A racing team's driver programme needs a simulator that its drivers can feel as well as see. A single-seater cockpit, its driver and a wide projected image must move together as one cabin on a six-legged motion platform (a hexapod). Drivers learn circuits in it, and engineers try car set-ups before a track day.

The machine stands indoors on a concrete floor. The hall has mains power but no hydraulic supply, and its overhead crane must pass over the parked machine. The cockpit must come out in one piece and be usable beside the platform. Any leg that runs away must be stopped without help from the controls, and the driver must have a stop button in reach. The drives' cabinets are ordered separately.

The maker is a small builder of special machines in metal. It has no composites shop, and moulds or dies that need long runs to pay back are ruled out.

| Item | Target or limit |
|---|---|
| Machines a year | 2 |
| Payload: cockpit, driver and reserve | 420 kg, with a driver of up to 120 kg |
| Travel from working height, one direction at a time | ±0.5 m along each axis; roll and pitch ±12°; yaw ±15° |
| Speed along each axis | 1 m/s |
| Level acceleration at working height | 0.8 g |
| Image round the driver | at least 170° |
| Lowest natural frequency, loaded | 15 Hz |
| Height when parked | at most 4.2 m |
| Floor room, movement included | circle of 7.5 m |
| Mass without driver and cabinets | at most 4.6 t |
| Driving time | 10,000 h |
| Supply | 400 V three-phase |
| Cost to build, without cabinets | at most €600,000 |

---

**What the legs must do**

The moving part, with payload, comes to about 2,000 kg: frame and corners 1,320, screen and equipment 260, payload 420. Three loads matter: holding it still, throwing it about at 0.8 g, and stopping a runaway leg.

**Decisions**

1. **Hang the cabin between the legs.** The upper joints lie 2,080 mm high and the waist deck at 2,320. A cockpit on that deck would be the simplest build. Hung in a cradle, its floor lies at 1,690, so the parked machine is 3.79 m high. On the deck it would be 630 mm taller, 4.42 m, and foul the crane. The price is a load path that runs down and up again. 20 mm knees tie the floor beams to the corner blocks.

2. **Place the joints.** Lower joints stand 2,790 mm from the middle in three close pairs. Upper ones stand at 2,280, turned by 60°. The parked leg is 2,941 mm long and rises at 39°. With 1,000 mm of stroke, working height is 700 mm above park. At 0.5 m more heave a leg measures √(2,274² + 3,065²) = 3,817 mm, of 3,941 available.

3. **Drive each leg by a ball screw with its motor in line.** A belt would shorten the leg, but 22 kg of motor would then hang over 200 mm off the axis and twist the joints at every jolt. In line, the only gearing is the 50 mm screw.
   - Lead 25 mm: 3,000 rpm gives 1.25 m/s, and 45 N m gives 2π × 45 × 0.9 / 0.025 = 10.2 kN.
   - Lead 40 mm would be faster, but holds only 6.4 kN. Parked, a leg bears 2,000 × 9.81 / (6 × 0.634) = 5.2 kN on average, and an estimated 6.9 kN where the load sits off centre.
   - The 20 kN peak takes 88 N m. The drive allows 120, and the rest speeds up rotor and screw.
   - A 100 N m spring-applied brake holds 2π × 100 / 0.025 = 25 kN when power fails.

4. **Stop a runaway inside the leg.** It arrives at 1.25 m/s with the motor still pushing 30 kN: the drive's whole 120 N m, with friction left out.
   - Below, an estimated 1.95 kJ of motion, plus 37 kN over 48.6 mm, makes 3.75 kJ. Eight shock absorbers of 620 J take 4.96 kJ and push with 77 kN on average; their peak has to be taken from the maker's force curve.
   - Above, a 550 mm polyurethane buffer at 600 N/mm gives 126 mm and 76 kN.

   These forces, not the 20 kN, size rod, joints and housings. At that average the 120 × 104 mm steel rod sees up to 77,000 / 2,495 = 31 MPa of direct stress at its vent holes.

5. **Let the legs pivot without play.** Each end has a steel cross on four taper roller bearings between two aluminium yokes. Spherical joints would let the rod spin with the screw. These joints take the screw's torque, and the controller corrects 25 / 360 = 0.07 mm for each degree of twist. Trunnions slide in from outside, so a leg can be changed with the frame in place.

6. **Build the frame from folded aluminium plate.** A composite shell would be stiffer, but needs moulds that two machines a year never repay. The brief rules such moulds out. Steel in the same thicknesses would add about 2 t, and the average parked leg would bear over 10 kN. Folded pieces are 5052-H32, mostly 8 mm. Flat decks, floor and rings are 6061-T6 of 12 to 15 mm.

7. **Wrap the image round the driver's head.** Three projectors light three rolled screen segments of 64° each: 192°, with the seams 1,765 mm from the middle. The door side stays open, 1,000 mm wide between the decks, which costs stiffness. The driver climbs in there, 1,690 mm up, with nothing to stop a fall, so safe access is missed: a railed gangway must dock at the door, and keep the drives off while it does. It has to cross the rear floor station, 2.4 m from clear floor to the cabin's. How it is carried there, locked to the door and drawn clear of the moving cabin has to be worked out.

8. **Give the cockpit a chassis of its own.** A riveted aluminium chassis, 460 mm wide inside at the hips, runs from mount to mount. ABS shells are bodywork only, so formed sheet is enough. Two 20 mm pins locate the cockpit, and four M12 bolts in 17.5 mm holes only clamp it. The same bolts hold it on a welded stand, where a switched outlet feeds it.

**Making**

- Leg housings, yokes, trunnions, piston: turned, with the seats that must align cut in one chucking; forks and flats are milled afterwards.
- Leg and guide tubes: sawn from drawn tube, trued only at their bonded ends; the guide tube is honed.
- Piston rod: flange and plug are welded on, then the whole is ground and hard chromed.
- Floor plates: flame-cut 40 mm steel, drilled in a jig.
- Frame and chassis: laser-cut and folded, with inside radii of 1.5 thicknesses in 8 mm plate. Rivet holes are drilled through both plates at a trial build.
- Tub shells: vacuum formed over plugs. Hoop and covers: sintered nylon, with no tool.
- Bought: motors, screws, bearings, brakes, encoders, absorbers, buffers, connectors, projectors, steering and pedal units, harness, support stands.

**Cables**

- Each floor station has a junction box. A power and a signal cable loop to plugs on each leg, and a thin lead serves its two end switches.
- Mains, data and video reach the cabin in one 18 mm hose. It hangs in a loop between two trumpeted clamps, so no pull reaches a gland.
- Cockpit and cabin supplies pass a 30 mA trip.
- The driver's button, on the right sill, and the harness buckle lie in the stop circuit.

**Assembly and service**

1. Anchor the three plates, once the buyer has given the concrete's grade and thickness and the anchors are worked out for it; dowel and bolt the joint feet.
2. Build each leg on the bench. Piston, tip bearing and welded rod go over the screw first, then bearing carrier, motor, tube, brake and gland.
3. Pin the legs into their floor yokes and prop them.
4. Build the frame aside, from floor to crown. Lower it by crane on to three tripod stands, one under the foot of each knee, 1,390 mm up, and pin one leg after another.
   - In the crane alone, a failed sling would drop it on the fitters, and five legs can't hold it while the sixth is changed. So the stands go with the machine and carry it both times, screwed up until they bear, with the cockpit out and the slings left on against swaying.
   - Frame, screen and equipment, 1,580 kg, and half of six legs of about 250 kg make 2.3 t. Each stand is rated 5 t, so one alone would bear it.
   - The drives stay locked off until the stands are away.
5. Wire it, and prove the stop circuit.
6. Build the cockpit, bolt it to its stand, and later bring it in through the door on a carrier.

A hatch on each leg reaches brake and encoder. The nut is greased through a plug when parked.

**Check against the brief**

| Target | Verdict |
|---|---|
| 420 kg payload | To be tested: the worst static leg load is estimated at 10.1 kN against 10.2 rated, which is almost no margin. It must first be worked out again with the legs' own weight, which the 2,000 kg leave out; above 10.2 kN, the cabin must get lighter or the motors stronger |
| Travel | Met by leg length: at least 0.65 m along each axis, 15° roll and pitch, 18° yaw |
| 1 m/s | Met: 1.25 m/s, since no leg changes length faster than the platform travels |
| 0.8 g | To be tested: 1 g is estimated to ask 18.4 kN of the 20 kN peak |
| 170° image | Met by the screen, 192°; that the projectors fill it is to be tested |
| 15 Hz | **Missed**: estimated 12 to 14 Hz, where the cabin sways on its legs. The controller rolls level cues off from 8 Hz and heave from 14 Hz. Floor to cabin must become at least (15/12)² = 1.56 times as stiff. How much legs, joints and cradle each give has to be worked out, and as many of them stiffened as that takes; what this adds to the cabin must be saved elsewhere on it, since the legs can bear hardly any more mass |
| 4.2 m parked | Met: 3.79 m |
| 7.5 m circle | Met by the platform in single directions: under 7 m. The cockpit's stand and the gangway need their own room beside it |
| 4.6 t | Not shown: frame, screen and equipment 1,580 kg, legs 1,500 and floor plates 3 × 339 make 4.1 t; cockpit and reserve add up to 300 kg. At 4.4 t little is left for stiffening. All parts must be summed, then weighed |
| 10,000 h | To be tested. At a mean 8 kN the 68 kN screw lasts (68/8)³ = 614 million turns, or 15,350 km: 14,000 h at 0.3 m/s, which nine screws in ten reach. Bearings, guides and the frame's fatigue have still to be calculated |
| Runaway stop, driver's button, cockpit out in one piece | Stop and button: provided; to be tested. The cockpit, 720 mm wide, passes the door in one piece, but under the roof no crane hook reaches it: a carrier that reaches in has to be designed |
| 400 V | Met: the motors are wound for it |
| 2 machines a year | Suited: no piece needs a tool that only a long run repays |
| €600,000 | Not costed, which must be done before release. Folded plate, formed ABS and bought drives serve it |

One more trade-off: the motors have no fans. A lap's estimated 310 W leaves through about 9 W/K, a rise of 34 K. Rated torque at full speed heats the motor more, and is for short spells only.

**Before release**

Gangway, support stands, cockpit carrier and stiffening aren't yet in the model that follows. All four hold up its release.

design.py (build123d, millimetres) builds the pieces and their assembly, and ends with product, the parts list, where each made piece names the folder of its shop programs. Its other words: bodies: what moves as one, the first standing still; joins: how the copies of a body hold; joints: a tree, each at 0 in the pose drawn; loops: pins that close a linkage; couples: gears, screws, belts and cables; cables: drawn only; order: each copy with the way it comes from, and how far; show: about six seconds of the product at work; stands: false if it is held, hung or bolted down; mounted: what a wall, door or bench holds; yearly: how many are made in a year; spec: the ratings, loads, sizes and flows of such a product; drives: what moves each axis; tools: tool points with their payload. Part 1 of 5:

FILE: design.py
"""Racing simulator on an electric hexapod, parked, with its cockpit waiting on a stand. +y is the way the driver looks."""
import math
from bisect import bisect
from collections import defaultdict, namedtuple
from functools import cache

from build123d import *


X, Y, Z = Vector(1, 0, 0), Vector(0, 1, 0), Vector(0, 0, 1)
PITCH = {3: 0.5, 4: 0.7, 5: 0.8, 6: 1, 8: 1.25, 10: 1.5, 12: 1.75, 16: 2}
CLEAR = {3: 3.4, 4: 4.5, 5: 5.5, 6: 6.6, 8: 9, 10: 11, 12: 13.5, 16: 17.5}
LEAD_IN = 0.8  # chamfer on every spigot, seat and shaft end
EDGE_BREAK, OPEN_HOLE = 0.3, 24  # chamfer on fins, sawn ends and both faces of a cut plate: round its outline, its windows, and holes over that diameter
SLIP = 0.05  # a spigot is so much under its bore
TIGHT, SHAFT_TIGHT = 0.02, 0.012  # interference of a pressed bearing ring, each against a shoulder: in a bore, N6, and on a shaft, k5
SEAL_TIGHT = 0.04  # of a seal's case, which is sold 0.2 to 0.35 over its bore
BOND = 0.3  # and a bonded tube end so much
GLUE = 0.1  # glue line between faces
SHEAR_PIN_D, SHEAR_PIN_L = 10, 32  # ISO 2338

# ---- Layout
THIRDS = (0, 120, 240)
LOW_R, LOW_GAP = 2790, 170  # lower joints: from the middle, and to each side of their station
UP_R, UP_GAP, UP_Z = 2280, 180, 2080  # upper joints
STROKE = 1000
OVERRUN = 12  # from each end of the stroke to its stop

# ---- Floor station
PLATE_W, PLATE_L, PLATE_T, PLATE_CORNER, PLATE_R = 1200, 900, 40, 30, 2780
ANCHOR_HOLE = 26  # M24 anchors
ANCHORS = [(x, y) for x in (-530, -180, 180, 530) for y in (-390, 390)] + [(x, y) for x in (-530, 530) for y in (-130, 130)]
FOOT_W, FOOT_T = 220, 30
FOOT_BOLTS = [(x, y) for x in (-85, 85) for y in (-85, 85)]
FOOT_DOWELS, DOWEL_D = [(-50, -95), (50, 95)], 12  # the first locates the foot in a reamed hole; the second clocks it in a slot that points at the first
DOWEL_SLOT_W, DOWEL_FLOAT = 12.1, 1  # the slot's width, and its play each way
FEET = [(side * LOW_GAP, PLATE_R - LOW_R) for side in (1, -1)]
BOX_W, BOX_L, BOX_H, LID_H, BOX_T, BOX_Y = 260, 160, 70, 20, 4, -350  # junction box
BOX_BOLTS, LID_SCREWS = ([(u * 120, v * y) for u in (1, -1) for v in (1, -1)] for y in (55, 70))
BOX_EARTH = (110, -5)
BOARD_W, BOARD_L, BOARD_T, BOARD_LIFT = 180, 70, 1.6, 10
BOARD_HOLES = [(x, y) for x in (-84, 84) for y in (-29, 29)]
SUPPLY_BOX, SUPPLY_Y, UNIT_SCREW = (200, 120, 100), 340, 20  # on the first station, and how far a unit's two screws stand beside it

# ---- Universal joint
YOKE_D, YOKE_GAP, YOKE_W, YOKE_FILLET, EAR_R = 200, 120, 170, 12, 45
YOKE_BRIDGE, YOKE_SEAT = 115, 145  # from the joint's centre
PILOT_D, PILOT_H, PILOT_PLAY = 156, 6, 0.15
YOKE_BOLT_R, YOKE_BOLT_ANGLES = 88, (45, 90, 135, 225, 270, 315)
TAPER_BORE, TAPER_D, TAPER_W, TAPER_CUP = 40, 68, 21, 14.5  # sealed and self-retaining, JK0S 040
SHIM_T = 1  # DIN 988
CROSS_W, CROSS_T, CROSS_SHOULDER, CROSS_RELIEF_D, CROSS_RELIEF, CROSS_LEAD_IN = 116, 90, 37, 60, 3, 4
TRUNNION_D, TRUNNION_FLANGE_D, TRUNNION_FLANGE_T, TRUNNION_BOLT_R, TRUNNION_BOLTS = 50, 88, 8, 35, 3
LOW_Z = PLATE_T + FOOT_T + YOKE_SEAT


def spot(turn, out, side=0, z=0):
    """A point so far out from the middle and to the side, turned anticlockwise from the door."""
    return Vector(side, -out, z).rotate(Axis.Z, turn)


LEG_ENDS = [(spot(a, LOW_R, s * LOW_GAP, LOW_Z), spot(a + 60 * s, UP_R, -s * UP_GAP, UP_Z)) for a in THIRDS for s in (1, -1)]
LEG = (LEG_ENDS[0][1] - LEG_ENDS[0][0]).length

# ---- Leg
HOUSING_D, BRAKE_HOUSING_L, MOTOR_HOUSING_L, MOTOR_WALL = 200, 160, 270, 36
FLANGE_D, FLANGE_T, FLANGE_PILOT, FLANGE_BOLT_R, FLANGE_BOLTS = 250, 20, 190, 110, 12
FIN_ROOT, FIN_FROM, FIN_PITCH, FIN_GAP, FINS = 184, 84, 12, 6, 9
STATOR_D, STATOR_BORE, STATOR_L, STATOR_AT, WINDING_L, WINDING_ROOM = 170, 106, 150, 64, 20, 164
ROTOR_D, ROTOR_BORE = 104, 70
POWER_AT, POWER_THREAD, SIGNAL_AT, SIGNAL_THREAD = 46, 25, 80, 20
HOOD_FACE, HOOD_W, HOOD_H, HOOD_ROOM, HOOD_TOP, HOOD_WAY = 93, 72, 42, 52, 8, 24  # the motor's terminal hood, and the way to the winding under it
HOOD_THREAD_L, HOOD_RUN_OUT = 9.5, 1.5  # its screws' threads are cut with a bottoming tap, and their holes end so many pitches further, short of the stator's seat
HATCH_FACE, HATCH_W, HATCH_L, HATCH_RIM, POCKET_R = 85, 104, 136, 12, 12  # the hatch over brake and encoder
BRAKE_D, BRAKE_L, BRAKE_BOLT_R = 150, 75, 65
ENCODER_D, ENCODER_L, ENCODER_BOLT_R, TETHER_T, TETHER_GAP = 58, 34, 36, 0.5, 4
SCREW_D, SCREW_LEAD, SCREW_THREAD_L = 50, 25, 1500
MOTOR_RATED, MOTOR_RPM, SCREW_EFFICIENCY, PEAK_FORCE = 45, 3000, 0.9, 20000  # N m, 1/min; N, which the drive allows
JOURNAL_D, TAIL_D, STUB_D, TIP_D, LOCK_NUT_T = 40, 30, 15, 25, 20
ABUTMENT, ABUTMENT_L = 7, 4  # a ball bearing's shoulder is so much over its bore, and so long
THRUST_D, THRUST_W, THRUST_AT = 90, 40, 10
TAIL_BEARING_D, TAIL_BEARING_W, TIP_BEARING_D, TIP_BEARING_W = 62, 16, 52, 15  # 6206 and 6205
CARRIER_T, CARRIER_BOSS_D, CARRIER_L = 25, 178, 100
CLAMP_BOLT_R, CLAMP_T, CLAMP_GAP = 58, 10, 0.3  # the ring stands off the carrier, so that it clamps the bearing
SEAL_D, SEAL_W, SEAL_AT = 72, 8, 56  # DIN 3760
NUT_D, NUT_L, NUT_FLANGE_D, NUT_FLANGE_T, NUT_BOLT_R = 75, 95, 110, 18, 46.5  # DIN 69051
TUBE_D, TUBE_BORE, LINER_BORE, LINER_AT = 240, 230, 180, 20
TRUING, HONING = 1, 0.5  # so much comes off a drawn tube's diameter at a bonded seat, and at the guide tube's bore and seats
SLEEVE_L, SLEEVE_END = 145, 40
ROD_D, ROD_BORE, ROD_VENT_D, ROD_VENT_AT = 120, 104, 20, 100
ROD_FLANGE_D, ROD_FLANGE_T, ROD_FLANGE_PILOT, ROD_SEAT = 166, 34, 116, 12  # welded on the rod's foot
ROD_PLUG_D, ROD_PLUG_T, ROD_PLUG_SPIGOT, ROD_PLUG_BEVEL, ROD_PLUG_BOLT_R = 119.5, 15, 20, 5, 38  # welded into its top: gland, wiper, bush and buffer pass over it
BREATHER_AT, BREATHER_THREAD, BREATHER_D = 20, 25, 30  # one in each sleeve, on the leg's underside: they pass the air that the rod displaces
PISTON_D, PISTON_T, PISTON_WEB, PISTON_BOLT_R, BAND_BORE, BAND_W = 178, 60, 36, 70, 160, 28
CUP_SKIRT, CUP_WALL, CUP_WEB, CUP_BORE, CUP_ROOM, CUP_SINK = 78, 4, 14, 70, 30, (17.5, 11)  # the strike cup under the piston; the room holds the nut's flange and screws
AIR_HOLE_D, AIR_HOLE_R = 9, 72  # 29 l/s pass the piston at full speed
# Both stops take a runaway at 1.25 m/s in which the motor goes on pushing with the drive's whole 120 N m, 30 kN, and the brake stays open.
# Below: 1.95 kJ of motion and 1.8 kJ from motor and weight. Eight shock absorbers take up to 4.96 kJ; they push with 77 kN.
# Above: 1.6 kJ of motion, and 25 kN from the motor less the weight. The buffer, 600 N/mm, gives 126 mm at 76 kN. It fills its room at 183 mm; the nut has 193 mm of track.
BUFFER_D, BUFFER_BORE = 170, 130
DAMPER_D, DAMPER_L, DAMPER_BODY, DAMPER_R, DAMPER_SEAT, DAMPER_COUNT = 33, 189, 121, 62, 30, 8
DAMPER_HEEL, DAMPER_NUT = (30, 7), (39.6, 6.5)  # its plain end, which stands on the floor of its hole, and its lock nut: diameter, length
GLAND_L, GLAND_PILOT_H, BUSH_D, BUSH_L, WIPER_W = 100, 6, 132, 80, 8
GLAND_LINE_AT, GLAND_LINE_W, GLAND_LINE_ROOT = 72, 3, 238  # the line round the gland
HEAD_L, HEAD_GAP, HEAD_SOCKET, HEAD_WEB, HEAD_BORE = 85, 65, 45, 18, 44

# Stations along the leg, from the lower joint
S_MOTOR = YOKE_SEAT + BRAKE_HOUSING_L - PILOT_H
S_STATOR = S_MOTOR + STATOR_AT
S_CARRIER = S_MOTOR + MOTOR_HOUSING_L
S_THRUST = S_CARRIER + THRUST_AT
S_SLEEVE = S_CARRIER + CARRIER_T
S_THREAD = S_CARRIER + CARRIER_L + 15
S_TIP = S_THREAD + SCREW_THREAD_L + ABUTMENT_L
S_DAMPER = S_CARRIER + CARRIER_L - DAMPER_SEAT
S_STRIKE = S_DAMPER + DAMPER_L + OVERRUN
S_PISTON = S_STRIKE + CUP_WEB + CUP_ROOM
S_GREASE = S_PISTON - NUT_FLANGE_T / 2
S_HEAD = LEG - YOKE_SEAT - HEAD_L
S_TAIL_BEARING = S_MOTOR + MOTOR_WALL - TAIL_BEARING_W - 2
S_HUB = S_STATOR - 4
HUB_L = S_THRUST - S_HUB
TUBE_L = round(S_HEAD - HEAD_GAP - GLAND_L - S_SLEEVE - 2 * SLEEVE_END)
S_GLAND = S_SLEEVE + TUBE_L + 2 * SLEEVE_END
S_ROD_FLANGE = S_PISTON + PISTON_T
S_ROD, S_ROD_PLUG = S_ROD_FLANGE + ROD_SEAT, S_HEAD + HEAD_SOCKET - ROD_PLUG_T
ROD_L = S_ROD_PLUG - S_ROD
BUFFER_L = S_GLAND - GLAND_PILOT_H - OVERRUN - STROKE - S_ROD_FLANGE - ROD_FLANGE_T
# Strike cup and piston make one steel land, 154 mm long. Both switches are clear of it over the whole stroke; it reaches one before the stop, and covers it through the stop's travel
S_SWITCHES = (S_STRIKE - CUP_SKIRT - OVERRUN, S_ROD_FLANGE - BAND_W + STROKE + OVERRUN)
Key = namedtuple("Key", "w h l shaft depth at")  # DIN 6885 A
ROTOR_KEY, BRAKE_KEY = Key(12, 8, 50, JOURNAL_D, 5, S_STATOR + STATOR_L / 2), Key(8, 7, 25, TAIL_D, 4, S_MOTOR - 26)

# ---- Frame
# With the payload the cockpit sags 0.5 mm; 1 g in any direction adds at most 45 MPa in a plate, and the drives' 3.5 g upward ask 50 MPa.
# On its legs it sways at 12 to 14 Hz and heaves at 20 Hz; the screen's lowest mode is 24 Hz. The controller rolls level cues off from 8 Hz, and heave from 14 Hz.
WALL_T, FLOOR_T, RING_T, DECK_T = 8, 12, 12, 15
HANGER_T = 12  # the three panels that hang the cradle under the corners
BEND_R, THICK_BEND_R = 1.5, 2  # inside, in thicknesses: under 12 mm, and from there
TAB_W, TAB_HOLE = 75, 56  # a bolted flange: its width, and its screws from the corner
LAP_W, LAP_HOLE = 64, 46  # a riveted lap, from the seam
RIVET_HOLE = 8.2  # drilled through both plates at once, after folding, when they stand screwed in place
KEEL_Z, FLOOR_Z, DECK_Z, ROOF_Z, FASCIA_Z, CROWN_Z, TOP_Z = 1390, 1690, 2320, 3175, 3268, 3500, 3740
BEAM_R, BEAM_HALF, BEAM_HOLE_D, BEAM_HOLE_PITCH, BEAM_HOLE_Z = 833, 1415, 125, 220, 1530
KNEE_T = 20
FLOOR_R, RIM_R, RIM_H, SKIRT_R = 1880, 1740, 110, 1825
RING_R, RING_W, WALL_TOP_R, POST_TURN = 2020, 310, 1960, 28
BORDER, WINDOW_R = 105, 40  # round the panels' windows
SLOT_W, SLOT_L, SLOT_PITCH = 14, 120, 175  # in rows beside the seams
DOOR_HALF, DOOR_R = 610, 1890
SHOULDER_X, SHOULDER_Y = 1505, -1530
CORNER_R, CORNER_HALF, CORNER_TOP_HALF = 2450, 235, 75
BLOCK_W, BLOCK_L, BLOCK_R = 580, 380, 2315
BLOCK_T = DECK_Z - DECK_T - UP_Z - YOKE_SEAT
BLOCK_POCKET = 40
BLOCK_PIN_DEEP, BLOCK_SLOT_W = SHEAR_PIN_L / 2 + 1, 10.1  # the knee's outer pin locates the block in a reamed hole; the inner clocks it in a slot that points at the outer
SHIELD_H = 310
REAR_RIB_X, CORNER_RIB_TURN, CROWN_BEAM_R, CROWN_R = 270, 66, 640, 1120
STRUT_D, STRUT_BORE, EYE_L, EYE_T, EYE_SPIGOT = 45, 40, 50, 16, 50
POST_W, POST_H, POST_PIN = 30, 64, 48
RAIL_L, PAD_D, PAD_T = 900, 130, 20
RAIL_BORE, RAIL_FLAT, RAIL_SEAT = 35, 21.2, 17.8  # from its axis: the flat on the deck's edge, and the screws' seats in that wall
SCREEN_R, SCREEN_T, SCREEN_TURN, SCREEN_FLAT, SCREEN_GAP, SCREEN_LOW, SCREEN_HIGH = 1765, 3, 64, 60, 0.5, 1720, 3135
SCREEN_RIM, SCREEN_RIM_WALL, SCREEN_SCREW = 30, 3, 30  # square tube along its top and bottom, and that tube's screw from each seam
COCKPIT_SPAN, COCKPIT_HALF, COCKPIT_HOLE = 2250, 150, 17.5  # the cockpit's four M12 bolts only clamp, and may stand 2.75 off their holes
MOUNT_BLOCK_W, MOUNT_BLOCK_H, MOUNT_REACH = 80, 120, 60  # the blocks under the floor that take them, and from a bolt to its beam's web
# Two pins in the right half of the floor locate it: one in a hole of the rear mount, one in a lengthwise slot of the right front mount
PIN_D, PIN_THREAD, PIN_THREAD_L, PIN_RELIEF = 20, 10, 12, (7.7, 2)
COCKPIT_PINS, PIN_SLOT_W, PIN_FLOAT = [(70, 0), (155, 2160)], 20.4, 4  # to the right, and ahead of the rear bolts; the slot's width, and its play each way
PROJECTOR_W, PROJECTOR_L, PROJECTOR_H, PROJECTOR_TILT = 300, 300, 120, 22

# ---- Cockpit: x from its tail to its nose, z from its floor
COCKPIT_AT, COCKPIT_TURN = (467, -4337, 480), 17
TUB_WALL, TUB_BOTTOM_WALL, TUB_SEAM, TUB_REAR, TUB_FRONT = 6, 4.5, 330, 60, 2150
TUB_SHOULDER = 478  # a second seam, so that the top passes under the router
# x, half width, height of the top, fullness
TUB_TOP = [(-50, 255, 275, 3.6), (-20, 260, 360, 3.6), (25, 267, 470, 3.6), (65, 273, 545, 3.6), (115, 280, 590, 3.6), (220, 295, 622, 3.6), (465, 328, 668, 4), (700, 345, 690, 4.4), (870, 342, 686, 4.2),
           (1050, 326, 664, 3.3), (1250, 298, 672, 2.9), (1445, 268, 700, 3), (1640, 244, 704, 3.3), (1875, 222, 694, 3.6), (2180, 200, 664, 3.8)]
# x, height of the underside
TUB_BOTTOM = [(30, 0), (700, 0), (1300, 0), (1500, 45), (1760, 165), (1880, 222), (2020, 252), (2180, 272)]
OPENING = [(568, 108, 30), (740, 205, 250), (1130, 218, 900), (1455, 165, 140)]  # x, half width, corner radius
# x, y, z, radius of the roll along the opening
SIDE_PAD = [(560, 128, 678, 12), (620, 142, 684, 28), (700, 176, 683, 32), (790, 200, 677, 32), (880, 204, 665, 32), (980, 206, 637, 31), (1080, 208, 605, 29), (1180, 203, 597, 25), (1290, 192, 601, 12)]
BLISTER, BLISTER_SUNK = [(1950, 614, 6), (2000, 614, 20), (2060, 615, 33), (2110, 614, 34), (2146, 608, 17)], 0.6  # x, z, radius on the nose's shoulder; its axis under the skin, in radii
INSERTS = [(685, 450), (755, 345), (965, 305), (1125, 495), (1525, 500), (1615, 440), (2100, 545), (2120, 575)]  # x, z on both flanks, for the side pods' studs
HOOP_INSERTS = [(165, 800), (450, 775)]
SHUT_LINES = [((455, 636), (520, 606)), ((1395, 610), (1440, 540)), ((1685, 683), (1745, 607))]  # x, z of their ends, on both shoulders
SHUT_LINE_R, SHUT_LINE_DEEP = 4, 0.8
SEAT_BULKHEAD_X, DASH_X, WHEEL_Z = 560, 1480, 545
# The chassis inside the shells
CHASSIS_T, CHASSIS_HALF, SILL_Z, SILL_W, SCUTTLE_Z = 5, (225, 264, 168), 320, 56, 505  # its sides: from the middle at tail, lap and nose; the sill beside the seat; their height beside the legs
SIDE_LAP_X, SIDE_LAP_Z = SEAT_BULKHEAD_X - 50, 76  # where the tail's sides lap over the seat's, and their lower edge there
RIM_HALF, RIM_UNDERSIDE = (228, 212), [(SEAT_BULKHEAD_X, 558), (850, 558), (DASH_X, 425)]  # the beams under the opening's rim: from the middle at both ends; x, z
SEAT_TOP_Z, SEAT_LOW, KNEE_Z, HEEL_Z, TAIL_FLOOR_Z = 490, (1000, 80), 215, 335, (45, 150)
LINER_T, LINER = 30, [(605, 10), (720, 100), (900, 130), (1000, 170), (1085, 150), (1150, 100), (1300, 90), (1400, 15)]  # x, height of the seat's bolsters
HOOP_TOP, HOOP_WALL, FAIRING_WALL, COVER_WALL = 925, 22, 7, 3
SEAM_GLUE = 0.18  # between the tub's shells
BEAD, BEAD_W = 2, 10  # polyurethane adhesive between the shells and the bulkheads: it takes up the forming's scatter and the ABS's growth
MOUNT_Z, MOUNT_HALF, MOUNT_L = -30, 105, 175
STAND_BOX, STAND_FOOT_L, STAND_HEAD = 80, 700, (100, 400, 20)

# ================================================================ Features
Drilling = namedtuple("Drilling", "at way d deep tap pitch ream flat run_out", defaults=(False, None, False, False, 4))


def circle(r, count, start=0):
    """Points on a bolt circle; count may also be the angles."""
    angles = [start + 360 * k / count for k in range(count)] if isinstance(count, int) else count
    return [(r * math.cos(math.radians(a)), r * math.sin(math.radians(a))) for a in angles]


def holes(points, z, way, d, deep, **kind):
    return [Drilling(Vector(x, y, z), way, d, deep, **kind) for x, y in points]


def core(hole):
    """Diameter and depth of the drilled hole; a tapped one is drilled run_out pitches past its thread."""
    pitch = (hole.pitch or PITCH[hole.d]) if hole.tap else 0
    return round(hole.d - pitch + 0.01, 1), hole.deep + hole.run_out * pitch


def rod(d, at, way, length):
    return Solid.make_cylinder(d / 2, length, Plane(at, z_dir=way))


def drill(pattern):
    """What drills and taps take away, drill points included."""
    cuts = []
    for hole in pattern:
        d, deep = core(hole)
        cuts.append(rod(hole.d, hole.at - hole.way * 0.5, hole.way, hole.deep + 0.5))
        if hole.tap:
            cuts.append(rod(d, hole.at + hole.way * hole.deep, hole.way, deep - hole.deep))
        if d <= 25 and not hole.flat:
            cuts.append(Solid.make_cone(d / 2, 0, 0.3 * d, Plane(hole.at + hole.way * deep, z_dir=hole.way)))
    return cuts


def stepped(start, *steps, bore=False, blind=None, edge=LEAD_IN):
    """(r, z) along steps of (diameter, where it ends), with a lead-in on each standing edge. blind: which end of a bore, 0 or -1, is its floor."""
    points, way = [], 1 if bore else -1
    for k, (d, end) in enumerate(steps):
        r, begin = d / 2, steps[k - 1][1] if k else start
        ramp = 2 if k and abs(steps[k - 1][0] - d) < 1 else 0
        low = (steps[k - 1][0] - d) * way > 3 * edge if k else blind != 0
        high = (steps[k + 1][0] - d) * way > 3 * edge if k < len(steps) - 1 else blind != -1
        points += [(r + way * edge, begin), (r, begin + edge)] if low and d else [(r, begin + ramp)]
        points += [(r, end - edge), (r + way * edge, end)] if high and d else [(r, end)]
    return points


def turned(outside, inside=(), pattern=()):
    """A piece revolved about z, and drilled."""
    inside = inside or [(0, outside[0][1]), (0, outside[-1][1])]
    half = [*outside, *inside[::-1]]
    with BuildPart() as piece:
        with BuildSketch(Plane.XZ):
            Polygon(*half, align=None)
        revolve(axis=Axis.Z)
        if pattern:
            add(drill(pattern), mode=Mode.SUBTRACT)
    return piece.part


def groove(d, root, width):
    """(r, z) round a groove that begins at z = 0, with both its edges broken."""
    r = d / 2
    return [(root / 2, 0), (r - EDGE_BREAK, 0), (r + EDGE_BREAK, -2 * EDGE_BREAK), (r + EDGE_BREAK, width + 2 * EDGE_BREAK), (r - EDGE_BREAK, width), (root / 2, width)]


def tube(d, bore, length, pattern=()):
    with BuildPart() as piece:
        with BuildSketch():
            Circle(d / 2)
            Circle(bore / 2, mode=Mode.SUBTRACT)
        extrude(amount=length)
        if pattern:
            add(drill(pattern), mode=Mode.SUBTRACT)
    return piece.part


ON_FLOOR = (Align.CENTER, Align.CENTER, Align.MIN)

# ================================================================ Floor station
PLATE_HOLES = [
    *holes(ANCHORS, PLATE_T, -Z, ANCHOR_HOLE, PLATE_T),
    *holes([(u + x, v + y) for u, v in FEET for x, y in FOOT_BOLTS], PLATE_T, -Z, 16, PLATE_T, tap=True),
    *holes([(u + x, v + y) for u, v in FEET for x, y in FOOT_DOWELS], PLATE_T, -Z, DOWEL_D, PLATE_T, ream=True),
    *holes([(x, y + BOX_Y) for x, y in BOX_BOLTS], PLATE_T, -Z, 6, 14, tap=True),
    *holes([(BOX_EARTH[0], BOX_EARTH[1] + BOX_Y), *((s * (SUPPLY_BOX[0] / 2 + UNIT_SCREW), SUPPLY_Y) for s in (1, -1))], PLATE_T, -Z, 8, 22, tap=True)]
LEG_PLANES = [Plane(low, Z.cross(up - low), up - low) for low, up in LEG_ENDS]
LEG_TURN = math.degrees(math.atan2(LEG_PLANES[0].x_dir.Y, LEG_PLANES[0].x_dir.X))  # of the first leg's level pivot
YOKE_BOLTS = circle(YOKE_BOLT_R, YOKE_BOLT_ANGLES)
# Bored and tapped right through, the foot is turned over for the left leg.
DOWEL_SEATS, DOWEL_SLOTS = ([(x, y), (-x, y)] for x, y in FOOT_DOWELS)
FOOT_HOLES = [
    *holes(FOOT_BOLTS, FOOT_T, -Z, CLEAR[16], FOOT_T),
    *holes(DOWEL_SEATS, FOOT_T, -Z, DOWEL_D + 0.02, FOOT_T, ream=True),
    *holes(circle(YOKE_BOLT_R, [a + LEG_TURN for a in YOKE_BOLT_ANGLES]), FOOT_T, -Z, 10, FOOT_T, tap=True)]


def make_floor_plate():
    with BuildPart() as plate:
        with BuildSketch():
            RectangleRounded(PLATE_W, PLATE_L, PLATE_CORNER)
        extrude(amount=PLATE_T)
        chamfer(plate.edges().filter_by(Axis.Z, reverse=True), EDGE_BREAK)
        add(drill(PLATE_HOLES), mode=Mode.SUBTRACT)
    return plate.part


def make_joint_foot():
    with BuildPart() as foot:
        with BuildSketch():
            Rectangle(FOOT_W, FOOT_W)
            Circle(PILOT_D / 2, mode=Mode.SUBTRACT)
        extrude(amount=FOOT_T)
        chamfer(foot.edges().filter_by(GeomType.LINE).filter_by(Axis.Z, reverse=True), EDGE_BREAK)
        chamfer(foot.edges().filter_by(GeomType.CIRCLE), LEAD_IN)
        with BuildSketch():
            for centre in map(Vector, DOWEL_SLOTS):
                SlotCenterPoint(centre, centre + centre.normalized() * DOWEL_FLOAT, DOWEL_SLOT_W)
        extrude(amount=FOOT_T, mode=Mode.SUBTRACT)
        add(drill(FOOT_HOLES), mode=Mode.SUBTRACT)
    return foot.part


def make_foot_dowel():
    return turned(stepped(0, (DOWEL_D, 40), edge=1.2))


def make_anchor():
    """Stud, washer and nut of a bonded anchor; it ends at the floor."""
    with BuildPart() as anchor:
        add(rod(24, (0, 0, -PLATE_T), Z, PLATE_T + 30))
        Cylinder(22, 4, align=ON_FLOOR)
        with BuildSketch(Plane.XY.offset(4)):
            RegularPolygon(18, 6, major_radius=False)
        extrude(amount=21)
    return anchor.part


# ================================================================ Universal joint
YOKE_BLANK = stepped(-EAR_R - 1, (YOKE_D, YOKE_SEAT), (PILOT_D - PILOT_PLAY, YOKE_SEAT + PILOT_H))
YOKE_HOLES = holes(YOKE_BOLTS, YOKE_SEAT, -Z, CLEAR[10], YOKE_SEAT - YOKE_BRIDGE)
TRUNNION_SCREWS = circle(TRUNNION_BOLT_R, TRUNNION_BOLTS)
EAR_T = (YOKE_W - YOKE_GAP) / 2
EARS = [Plane((0, 0, 0), Z, way) for way in (X, -X)]
TRUNNION = (stepped(CROSS_SHOULDER + 0.5, (TAPER_BORE - 0.03, CROSS_SHOULDER + TAPER_W + SHIM_T), (TRUNNION_D - 0.03, YOKE_W / 2), (TRUNNION_FLANGE_D, YOKE_W / 2 + TRUNNION_FLANGE_T)), (),
            [*holes(TRUNNION_SCREWS, YOKE_W / 2 + TRUNNION_FLANGE_T, -Z, CLEAR[8], TRUNNION_FLANGE_T),
             Drilling(Z * (YOKE_W / 2 + TRUNNION_FLANGE_T), -Z, 10, 15, True)])  # for a puller


def make_yoke():
    """The joint's centre is the origin, the pivot runs along x, the seat looks up."""
    with BuildPart() as yoke:
        add(turned([(YOKE_D / 2, YOKE_BRIDGE), *YOKE_BLANK[2:]], (), YOKE_HOLES))
        for ear in EARS:
            with BuildSketch(ear.offset(YOKE_GAP / 2)):
                Circle(EAR_R)
                Rectangle(YOKE_BRIDGE, 2 * EAR_R, align=(Align.MIN, Align.CENTER))
                Circle(TRUNNION_D / 2, mode=Mode.SUBTRACT)
                with Locations(*TRUNNION_SCREWS):
                    Circle(4, mode=Mode.SUBTRACT)
            extrude(amount=EAR_T)
        mouths = yoke.edges().filter_by(GeomType.CIRCLE).filter_by(lambda e: abs(e.radius - TRUNNION_D / 2) < 0.01 and abs(e.arc_center.X) > YOKE_W / 2 - 1)
        chamfer(mouths, LEAD_IN)
        fillet(yoke.edges().filter_by(Axis.Y).filter_by(lambda e: abs(abs(e.center().X) - YOKE_GAP / 2) < 0.01), YOKE_FILLET)
    return yoke.part


def make_cross_block():
    seat = [(CROSS_RELIEF_D / 2, CROSS_SHOULDER - CROSS_RELIEF), (CROSS_RELIEF_D / 2, CROSS_SHOULDER), *stepped(CROSS_SHOULDER, (TAPER_D - TIGHT, CROSS_W / 2), bore=True, blind=0)]
    pocket = turned(seat)
    with BuildPart() as cross:
        Box(CROSS_W, CROSS_W, CROSS_T)
        chamfer(cross.edges().filter_by(Axis.Z, reverse=True), CROSS_LEAD_IN)
        with BuildSketch() as plan:
            Rectangle(CROSS_W, CROSS_W)
            chamfer(plan.vertices(), CROSS_LEAD_IN)
        extrude(amount=CROSS_T, both=True, mode=Mode.INTERSECT)
        with Locations(*[Plane((0, 0, 0), Z, way) for way in (X, Y, -X, -Y)]):
            add(pocket, mode=Mode.SUBTRACT)
    return cross.part


def make_trunnion():
    """It slides into the cone by hand, and its shoulder bears on it through the shim."""
    return turned(*TRUNNION)


def make_joint_shim():
    """Picked in steps of 0.05 mm to give the preload."""
    return tube(TRUNNION_D, TAPER_BORE, SHIM_T)


def make_joint_bearing_cup():
    """Its seal reaches over the rollers, and keeps the cone in."""
    return turned(stepped(0, (TAPER_D, TAPER_W - 1)), [(28.2, 0), (31.8, TAPER_CUP), (31.8, 17.2), (26.1, 17.2), (26.1, TAPER_W - 1)])


def make_joint_bearing_cone():
    """With its rollers and cage as one ring."""
    return turned([(28.15, 0), (31.75, TAPER_CUP), (31.75, 17), (26, 17), (26, TAPER_W)], stepped(0, (TAPER_BORE, TAPER_W), bore=True))


# ================================================================ Leg
LEG_BOLTS = [(y, x) for x, y in YOKE_BOLTS]  # the leg's yokes pivot about its y
FLANGE_SCREWS = circle(FLANGE_BOLT_R, FLANGE_BOLTS, 15)
BRAKE_SCREWS, CLAMP_SCREWS, NUT_SCREWS = circle(BRAKE_BOLT_R, 3), circle(CLAMP_BOLT_R, 6), circle(NUT_BOLT_R, [side + a for side in (90, 270) for a in (-45, -15, 15, 45)])
ENCODER_SCREWS = circle(ENCODER_BOLT_R, 2)


def underside(r, z):
    """A plane on the leg's underside, with its y along the leg."""
    return Plane((0, -r, z), X, -Y)


def four(x, y):
    return [(u * x, v * y) for u in (1, -1) for v in (1, -1)]


def pierced(seat, points, d, deep, **kind):
    return [Drilling(seat.from_local_coords(point), -seat.z_dir, d, deep, **kind) for point in points]


HOOD_SEAT, HATCH_SEAT = underside(HOOD_FACE, POWER_AT), underside(HATCH_FACE, SIGNAL_AT)
HOOD_SCREWS, HATCH_SCREWS = four(HOOD_W / 2 - 6, HOOD_W / 2 - 6), four(HATCH_W / 2 - 8, HATCH_L / 2 - 8)
HOOD_HOLES = [*holes(HOOD_SCREWS, HOOD_H, -Z, CLEAR[5], HOOD_H), Drilling(Z * HOOD_H, -Z, POWER_THREAD, HOOD_TOP, True, 1.5)]
DAMPERS, PISTON_SCREWS, ROD_PLUG_BOLTS = circle(DAMPER_R, DAMPER_COUNT), circle(PISTON_BOLT_R, DAMPER_COUNT, 180 / DAMPER_COUNT), circle(ROD_PLUG_BOLT_R, 4)
AIR_HOLES = [point for side in (1, -1) for point in circle(AIR_HOLE_R, DAMPER_COUNT, side * 60 / DAMPER_COUNT)[1:]]  # none beside the grease way


# Turned pieces: outside, inside, holes
BRAKE_HOUSING = (stepped(0, (HOUSING_D, BRAKE_HOUSING_L)), stepped(0, (PILOT_D, BRAKE_HOUSING_L), bore=True),
                 [*holes(LEG_BOLTS, 0, Z, CLEAR[10], 85), *holes(LEG_BOLTS, BRAKE_HOUSING_L, -Z, CLEAR[10], 85), *pierced(HATCH_SEAT, HATCH_SCREWS, 5, 10, tap=True)])
MOTOR_HOUSING = (stepped(0, (PILOT_D - PILOT_PLAY, PILOT_H), (HOUSING_D, MOTOR_HOUSING_L - FLANGE_T), (FLANGE_D, MOTOR_HOUSING_L)),
                 stepped(0, (TAIL_BEARING_D, MOTOR_WALL), (WINDING_ROOM, STATOR_AT), (STATOR_D + SLIP, MOTOR_HOUSING_L), bore=True),
                 [*holes(LEG_BOLTS, PILOT_H, Z, 10, 23, tap=True), *holes(BRAKE_SCREWS, 0, Z, 8, 19, tap=True),
                  *holes(FLANGE_SCREWS, MOTOR_HOUSING_L, -Z, CLEAR[10], FLANGE_T),
                  *pierced(HOOD_SEAT, HOOD_SCREWS, 5, HOOD_THREAD_L, tap=True, run_out=HOOD_RUN_OUT), *pierced(HOOD_SEAT, [(0, (MOTOR_WALL + STATOR_AT) / 2 - POWER_AT)], HOOD_WAY, 14)])
FIN_GROOVES = [FIN_FROM + FIN_PITCH * k for k in range(FINS)]
BEARING_CARRIER = (stepped(-PILOT_H, (STATOR_D + SLIP - PILOT_PLAY, 0), (FLANGE_D, CARRIER_T), (FLANGE_PILOT - SLIP, CARRIER_T + PILOT_H), (CARRIER_BOSS_D, CARRIER_L)),
                   stepped(-PILOT_H, (THRUST_D, THRUST_AT + THRUST_W), (SEAL_D, SEAL_AT + SEAL_W), (SCREW_D + 6, CARRIER_L), bore=True),
                   [*holes(FLANGE_SCREWS, 0, Z, CLEAR[10], CARRIER_T), *holes(CLAMP_SCREWS, -PILOT_H, Z, 8, 19, tap=True),
                    *holes(DAMPERS, CARRIER_L, -Z, DAMPER_D, DAMPER_SEAT - 4 * 1.5, tap=True, pitch=1.5)])
CLAMP_REACH = PILOT_H + THRUST_AT + CLAMP_GAP
CLAMP_RING = (stepped(-CLAMP_T, (140, 0), (THRUST_D - 0.2, CLAMP_REACH)), stepped(-CLAMP_T, (76, CLAMP_REACH), bore=True), holes(CLAMP_SCREWS, -CLAMP_T, Z, CLEAR[8], CLAMP_T))
# The lock nut draws the hub and the thrust bearing's inner rings against the screw's shoulder: 60 kN, so friction takes the torque before the key does
_collar = S_STATOR + STATOR_L - S_HUB
ROTOR_HUB = (stepped(0, (ROTOR_BORE - SLIP, _collar), (80, _collar + 10), (58, HUB_L)), stepped(0, (JOURNAL_D, HUB_L - 45), (JOURNAL_D + 2, HUB_L), bore=True, edge=0.5), ())
TUBE_SLEEVE = (stepped(0, (FLANGE_D, SLEEVE_L)), stepped(0, (FLANGE_PILOT, SLEEVE_END), (TUBE_D - TRUING + BOND, SLEEVE_L), bore=True),
               [*holes(FLANGE_SCREWS, 0, Z, 10, 24, tap=True), Drilling(Vector(0, -FLANGE_D / 2, BREATHER_AT), Y, BREATHER_THREAD, 32, True, 1.5)])
# The nut's bore, the pilot for the rod's flange and the band's seat are cut in one chucking. The flange keeps the band on
PISTON = (stepped(0, (PISTON_D, PISTON_T - BAND_W - 0.2), (BAND_BORE - 0.1, PISTON_T)), stepped(0, (NUT_D, PISTON_WEB), (ROD_FLANGE_PILOT, PISTON_T), bore=True),
          [*holes(NUT_SCREWS, 0, Z, 10, 21, tap=True), *holes(PISTON_SCREWS, 0, Z, CLEAR[10], PISTON_T), *holes(AIR_HOLES, 0, Z, AIR_HOLE_D, PISTON_T)])
# It is centred on the nut's flange, and shows the shock absorbers a flat face at any twist of the rod; z = 0 is that face
_rim = CUP_WEB + CUP_ROOM
STRIKE_CUP = (stepped(-CUP_SKIRT, (PISTON_D, _rim)), stepped(-CUP_SKIRT, (PISTON_D - 2 * CUP_WALL, 0), (CUP_BORE, CUP_WEB), (NUT_FLANGE_D + 0.4, _rim), bore=True),
              [*holes(PISTON_SCREWS, 0, Z, *CUP_SINK, flat=True), *holes(PISTON_SCREWS, _rim, -Z, CLEAR[10], _rim), *holes(AIR_HOLES, _rim, -Z, AIR_HOLE_D, _rim),
               Drilling(Vector(PISTON_D / 2, 0, S_GREASE - S_STRIKE), -X, 10, (PISTON_D - NUT_FLANGE_D) / 2 + 1)])
ROD_FLANGE = (stepped(-PILOT_H, (ROD_FLANGE_PILOT - SLIP, 0), (ROD_FLANGE_D, ROD_FLANGE_T)), stepped(-PILOT_H, (ROD_BORE + 1, ROD_SEAT), (ROD_D + 0.1, ROD_FLANGE_T), bore=True),
              [*holes(PISTON_SCREWS, 0, Z, 10, 21, tap=True), *holes(AIR_HOLES, 0, Z, AIR_HOLE_D, ROD_FLANGE_T)])
ROD_PLUG = ([*stepped(-ROD_PLUG_SPIGOT, (ROD_BORE - BOND, 0), blind=-1), (ROD_PLUG_D / 2 - ROD_PLUG_BEVEL, 0), *stepped(ROD_PLUG_BEVEL, (ROD_PLUG_D, ROD_PLUG_T), blind=0, edge=2)], (),
            holes(ROD_PLUG_BOLTS, ROD_PLUG_T, -Z, 12, ROD_PLUG_T + ROD_PLUG_SPIGOT, tap=True))
GUIDE_BAND = (stepped(0, (LINER_BORE - 0.3, BAND_W)), stepped(0, (BAND_BORE, BAND_W), bore=True), ())
GUIDE_BUSH = (stepped(0, (BUSH_D - 0.1, BUSH_L)), stepped(0, (ROD_D + 0.15, BUSH_L), bore=True), ())
TIP_RING = (stepped(0, (ROD_BORE - 0.5, 30)), stepped(0, (TIP_BEARING_D + GLUE, TIP_BEARING_W), (46, 30), bore=True), holes(circle(39, 6), 0, Z, 12, 30))
GLAND = (stepped(-GLAND_PILOT_H, (FLANGE_PILOT - SLIP, 0), (TUBE_D, GLAND_L)),
         stepped(-GLAND_PILOT_H, (BUSH_D, BUSH_L - GLAND_PILOT_H), (ROD_D + 3, GLAND_L - WIPER_W), (BUSH_D, GLAND_L), bore=True),
         holes(FLANGE_SCREWS, GLAND_L, -Z, CLEAR[10], GLAND_L))
ROD_HEAD = (stepped(0, (YOKE_D, HEAD_L)), stepped(0, (ROD_D + 0.1, HEAD_SOCKET), (HEAD_BORE, HEAD_SOCKET + HEAD_WEB), (PILOT_D, HEAD_L), bore=True),
            [*holes(LEG_BOLTS, HEAD_L, -Z, 10, 24, tap=True), *holes(ROD_PLUG_BOLTS, HEAD_SOCKET + HEAD_WEB, -Z, CLEAR[12], HEAD_WEB)])
# Sawn tubes: diameter, bore, length, holes
TUBE_PORTS = [*((-Y, s) for s in S_SWITCHES), (X, S_GREASE)]
LEG_TUBE = (TUBE_D, TUBE_BORE, TUBE_L, [Drilling(way * (TUBE_D / 2) + Z * (s - S_SLEEVE - SLEEVE_END), -way, 12, 7, True, 1) for way, s in TUBE_PORTS])
GUIDE_TUBE = (FLANGE_PILOT + HONING, LINER_BORE, S_GLAND - S_SLEEVE - 2 * LINER_AT, [Drilling(way * ((FLANGE_PILOT + HONING) / 2) + Z * (s - S_SLEEVE - LINER_AT), -way, 14, 7) for way, s in TUBE_PORTS])
LEG_TUBE_ENDS, GUIDE_TUBE_ENDS = (TUBE_D - TRUING, SLEEVE_L - SLEEVE_END + 1), (FLANGE_PILOT - SLIP, SLEEVE_END - LINER_AT + 1)  # ground seats: diameter, length
PISTON_ROD = (ROD_D, ROD_BORE, ROD_L, [Drilling(way * (ROD_D / 2) + Z * ROD_VENT_AT, -way, ROD_VENT_D, 10) for way in (X, -X)])


def make_brake_housing():
    """The window lets a feeler gauge and a key for the release screws reach the brake, and the encoder pass, with the leg in place."""
    with BuildPart() as housing:
        add(turned(*BRAKE_HOUSING))
        with BuildSketch(HATCH_SEAT):
            Rectangle(HOUSING_D, HATCH_L + 1)
        extrude(amount=HOUSING_D / 2, mode=Mode.SUBTRACT)
        with BuildSketch(HATCH_SEAT):
            RectangleRounded(HATCH_W - 2 * HATCH_RIM, HATCH_L - 2 * HATCH_RIM, POCKET_R)
        extrude(amount=-HATCH_FACE, mode=Mode.SUBTRACT)
    return housing.part


def make_terminal_hood():
    with BuildPart() as hood:
        Box(HOOD_W, HOOD_W, HOOD_H, align=ON_FLOOR)
        with BuildSketch():
            RectangleRounded(HOOD_ROOM, HOOD_ROOM, POCKET_R)
        extrude(amount=HOOD_H - HOOD_TOP, mode=Mode.SUBTRACT)
        add(drill(HOOD_HOLES), mode=Mode.SUBTRACT)
    return hood.part


def make_motor_housing():
    with BuildPart() as housing:
        add(turned(*MOTOR_HOUSING))
        with BuildSketch(Plane.XZ):
            with Locations(*[(0, z) for z in FIN_GROOVES]):
                Polygon(*groove(HOUSING_D, FIN_ROOT, FIN_GAP), align=None)
        revolve(axis=Axis.Z, mode=Mode.SUBTRACT)
        with BuildSketch(HOOD_SEAT):
            Rectangle(HOUSING_D, HOOD_W + 1)
        extrude(amount=HOUSING_D / 2, mode=Mode.SUBTRACT)
    return housing.part


def make_bearing_carrier():
    return turned(*BEARING_CARRIER)


def make_clamp_ring():
    return turned(*CLAMP_RING)


def keyway_top(key):
    return key.shaft / 2 + key.h - key.depth + 0.3


def keyed(hub, key):
    with BuildPart() as piece:
        add(hub)
        Box(keyway_top(key), key.w, 2 * HUB_L, align=(Align.MIN, Align.CENTER, Align.CENTER), mode=Mode.SUBTRACT)
    return piece.part


def make_rotor_hub():
    return keyed(turned(*ROTOR_HUB), ROTOR_KEY)


def make_tube_sleeve():
    return turned(*TUBE_SLEEVE)


def seated_tube(d, bore, length, pattern, seat, seat_l):
    outside = [(r / 2, z) for r, z in ((seat, 0), (seat, seat_l), (d, seat_l), (d, length - seat_l), (seat, length - seat_l), (seat, length))]
    return turned(outside, [(bore / 2, 0), (bore / 2, length)], pattern)


def make_leg_tube():
    return seated_tube(*LEG_TUBE, *LEG_TUBE_ENDS)


def make_piston():
    return turned(*PISTON)


def make_piston_rod():
    return tube(*PISTON_ROD)


def make_guide_tube():
    return seated_tube(*GUIDE_TUBE, *GUIDE_TUBE_ENDS)


def make_rod_flange():
    return turned(*ROD_FLANGE)


def make_rod_plug():
    return turned(*ROD_PLUG)


def make_shear_pin():
    return turned(stepped(0, (SHEAR_PIN_D, SHEAR_PIN_L), edge=1))


def make_strike_cup():
    return turned(*STRIKE_CUP)


def make_guide_band():
    return turned(*GUIDE_BAND)


def make_guide_bush():
    return turned(*GUIDE_BUSH)


def make_tip_ring():
    return turned(*TIP_RING)


def make_gland():
    with BuildPart() as gland:
        add(turned(*GLAND))
        with BuildSketch(Plane.XZ):
            with Locations((0, GLAND_LINE_AT)):
                Polygon(*groove(TUBE_D, GLAND_LINE_ROOT, GLAND_LINE_W), align=None)
        revolve(axis=Axis.Z, mode=Mode.SUBTRACT)
    return gland.part


def make_rod_head():
    return turned(*ROD_HEAD)


# ---- Bought parts of the leg
def parallel_key(key):
    """As it lies in its shaft, at +x."""
    with BuildPart() as piece:
        with BuildSketch(Plane.YZ.offset(key.shaft / 2 - key.depth)):
            SlotOverall(key.l, key.w, rotation=90)
        extrude(amount=key.h)
    return piece.part


def make_rotor_key():
    return parallel_key(ROTOR_KEY)


def make_brake_key():
    return parallel_key(BRAKE_KEY)


def make_ball_screw():
    """With its ends machined to order; z is the station along the leg. The ball track is left plain."""
    tail = S_TAIL_BEARING + TAIL_BEARING_W
    shaft = stepped(S_MOTOR - BRAKE_L - ENCODER_L + 5, (STUB_D - 0.02, S_MOTOR - 50), (TAIL_D - 0.02, S_TAIL_BEARING), (TAIL_D + SHAFT_TIGHT, tail), (TAIL_D + ABUTMENT, tail + ABUTMENT_L),
                    (JOURNAL_D, S_HUB + 3), (JOURNAL_D - 0.02, S_THRUST - 2), (JOURNAL_D, S_THRUST + THRUST_W), (SCREW_D, S_TIP - ABUTMENT_L), (TIP_D + ABUTMENT, S_TIP),
                    (TIP_D + SHAFT_TIGHT, S_TIP + TIP_BEARING_W), (23.9, S_TIP + TIP_BEARING_W + 1.3), (TIP_D, S_TIP + 21))
    keys = [Pos(0, 0, key.at) * parallel_key(key) for key in (ROTOR_KEY, BRAKE_KEY)]
    with BuildPart() as screw:
        add(turned(shaft))
        add(keys, mode=Mode.SUBTRACT)
    return screw.part


def make_ball_nut():
    """Parked, its grease port stands behind the plug in the leg tube."""
    return turned(stepped(-NUT_FLANGE_T, (NUT_FLANGE_D, 0), (NUT_D - 0.03, NUT_L)), stepped(-NUT_FLANGE_T, (SCREW_D + 0.1, NUT_L), bore=True),
                  [*holes(NUT_SCREWS, -NUT_FLANGE_T, Z, CLEAR[10], NUT_FLANGE_T), Drilling(Vector(NUT_FLANGE_D / 2, 0, -NUT_FLANGE_T / 2), -X, 7, 10)])


def race(d, bore, width):
    return turned(stepped(0, (d, width), edge=0.6), stepped(0, (bore, width), bore=True, edge=0.6))


def make_thrust_bearing_outer():
    return race(THRUST_D, 66.1, THRUST_W)


def make_thrust_bearing_inner():
    return race(66, JOURNAL_D, THRUST_W)


def make_tail_bearing_outer():
    return race(TAIL_BEARING_D, 46.1, TAIL_BEARING_W)


def make_tail_bearing_inner():
    return race(46, TAIL_D, TAIL_BEARING_W)


def make_tip_bearing():
    return race(TIP_BEARING_D, TIP_D, TIP_BEARING_W)


def make_tip_circlip():
    with BuildPart() as clip:
        add(tube(30, 23.9, 1.2))
        Box(20, 3, 4, align=(Align.MIN, Align.CENTER, Align.CENTER), mode=Mode.SUBTRACT)
    return clip.part


def make_lock_nut():
    with BuildPart() as nut:
        add(race(58, JOURNAL_D, LOCK_NUT_T))
        with PolarLocations(29, 4):
            Box(5, 6, 40, mode=Mode.SUBTRACT)
    return nut.part


def make_shaft_seal():
    return race(SEAL_D + SEAL_TIGHT, SCREW_D, SEAL_W)


def make_rod_wiper():
    return race(BUSH_D + SEAL_TIGHT, ROD_D, WIPER_W)


def make_buffer():
    return tube(BUFFER_D, BUFFER_BORE, BUFFER_L)


def make_shock_absorber():
    """Its plunger is only met beyond the stroke, and is one with the body here."""
    return turned(stepped(0, DAMPER_HEEL, (DAMPER_D, DAMPER_BODY), (10, DAMPER_L - 19), (25, DAMPER_L)))

def make_absorber_nut():
    with BuildPart() as ring:
        add(tube(DAMPER_NUT[0], DAMPER_D, DAMPER_NUT[1]))
        with PolarLocations(DAMPER_NUT[0] / 2, 2):
            Box(3, 5, 20, mode=Mode.SUBTRACT)
    return ring.part


def make_stator():
    return turned(stepped(-WINDING_L, (156, 0), (STATOR_D, STATOR_L), (156, STATOR_L + WINDING_L)), stepped(-WINDING_L, (112, 0), (STATOR_BORE, STATOR_L), (112, STATOR_L + WINDING_L), bore=True))


def make_rotor():
    return race(ROTOR_D, ROTOR_BORE, STATOR_L)


def make_brake_body():
    """It bolts on with z = 0, centred by its spigot; the disc runs in the room inside. The two release screws stand on its back."""
    room = [(24.5, -3), (24.5, 10.8), (56, 10.8), (56, 22.2), (24.5, 22.2), (24.5, BRAKE_L)]
    with BuildPart() as brake:
        add(turned(stepped(-3, (TAIL_BEARING_D - SLIP, 0), (BRAKE_D, BRAKE_L)), room, [*holes(BRAKE_SCREWS, 0, Z, CLEAR[8], BRAKE_L), *holes(ENCODER_SCREWS, BRAKE_L, -Z, 4, 10, tap=True)]))
        with BuildSketch(Plane.XY.offset(BRAKE_L)):
            with Locations(*circle(BRAKE_BOLT_R - 7, 2, 20)):
                RegularPolygon(6.5, 6, major_radius=False)
        extrude(amount=6)
    return brake.part


def make_brake_disc():
    return keyed(turned([(55, 11), (55, 22), (24, 22), (24, 41)], [(TAIL_D / 2, 11), (TAIL_D / 2, 41)]), BRAKE_KEY)


def make_encoder_body():
    """It rides on the shaft. A ring of spring steel, screwed at two points and carrying it at the two between, only keeps it from turning."""
    with BuildPart() as encoder:
        add(turned(stepped(TETHER_GAP, (ENCODER_D, ENCODER_L)), [(12.05, TETHER_GAP), (12.05, ENCODER_L - 3), (0, ENCODER_L - 3), (0, ENCODER_L)]))
        add(tube(2 * ENCODER_BOLT_R + 10, 2 * ENCODER_BOLT_R - 10, TETHER_T, holes(ENCODER_SCREWS, 0, Z, CLEAR[4], TETHER_T)))
        with PolarLocations(ENCODER_D / 2 + 2, 2, 90):
            Box(10, 8, 2 * TETHER_GAP, align=ON_FLOOR)
    return encoder.part


def make_encoder_hub():
    return race(24, STUB_D, ENCODER_L - 4)


def socket(thread, d):
    """Screw-in receptacle with a keyed insert."""
    with BuildPart() as piece:
        add(turned(stepped(-10, (thread, 0), (thread + 8, 5), (d, 25)), [(thread / 2 - 3, -10), (thread / 2 - 3, -2), (0, -2), (0, 25)]))
        with Locations((d / 2, 0, 25)):
            Box(4, 3, 20, mode=Mode.SUBTRACT)
    return piece.part


PLUG_L, OUTLET_D = 60, 27  # the cockpit's connector has a size of its own


def plug(d):
    return turned(stepped(0, (d + 8, 22), (d + 2, PLUG_L - 12), (d - 4, PLUG_L)), [(d / 2, 0), (d / 2, 15), (0, 15), (0, PLUG_L)])


def make_power_socket():
    return socket(POWER_THREAD, 30)


def make_signal_socket():
    return socket(SIGNAL_THREAD, 23)


def make_power_plug():
    return plug(30)


def make_signal_plug():
    return plug(23)


def make_loop_socket():
    return make_signal_socket()


def make_loop_plug():
    return make_signal_plug()


def make_cockpit_socket():
    return socket(POWER_THREAD, OUTLET_D)


def make_cockpit_plug():
    return plug(OUTLET_D)


def make_socket_cap():
    """Its chain is left out."""
    return turned(stepped(0, (OUTLET_D + 6, 19)), [(OUTLET_D / 2, 0), (OUTLET_D / 2, 15), (0, 15), (0, 19)])


def make_end_switch():
    return turned(stepped(-29, (12, 0), (17, 4), (12, 12)))


def make_grease_plug():
    with BuildPart() as piece:
        add(turned(stepped(-8, (12, 0), (17, 3))))
        with BuildSketch(Plane.XY.offset(3)):
            RegularPolygon(3, 6, major_radius=False)
        extrude(amount=-6, mode=Mode.SUBTRACT)
    return piece.part


def make_breather():
    return turned(stepped(-10, (BREATHER_THREAD, 0), (BREATHER_D, 6)))


# ================================================================ Sheet metal
Fold = namedtuple("Fold", "start along length angle straight holes slots")
RIGHT, BOTH = [(0, 1)], [(0, 1), (0, -1)]  # copies: turn about the middle, and hand
THREE, SIX = [(a, 1) for a in THIRDS], [(a, hand) for a in THIRDS for hand in (1, -1)]


def copied(point, turn, hand):
    c, s = math.cos(math.radians(turn)), math.sin(math.radians(turn))
    return Vector(c * hand * point.X - s * point.Y, s * hand * point.X + c * point.Y, point.Z)


def edges_of(points):
    return list(zip(points, [*points[1:], points[0]]))


def inset(points, back):
    """An anticlockwise outline with each edge set back by its own amount."""
    lines = [(a + Z.cross((b - a).normalized()) * d, (b - a).normalized()) for (a, b), d in zip(edges_of(points), back)]
    return [p + u * ((q - p).cross(v).Z / u.cross(v).Z) for (p, u), (q, v) in zip([lines[-1], *lines], lines)]


def within(point, outline):
    return sum((a.Y > point.Y) != (b.Y > point.Y) and point.X < a.X + (b.X - a.X) * (point.Y - a.Y) / (b.Y - a.Y) for a, b in edges_of(outline)) % 2


def rounded(points, radius):
    with BuildSketch() as shape:
        add(Face(Wire.make_polygon(points)))
        if radius:
            fillet(shape.vertices(), radius)
    return shape.sketch
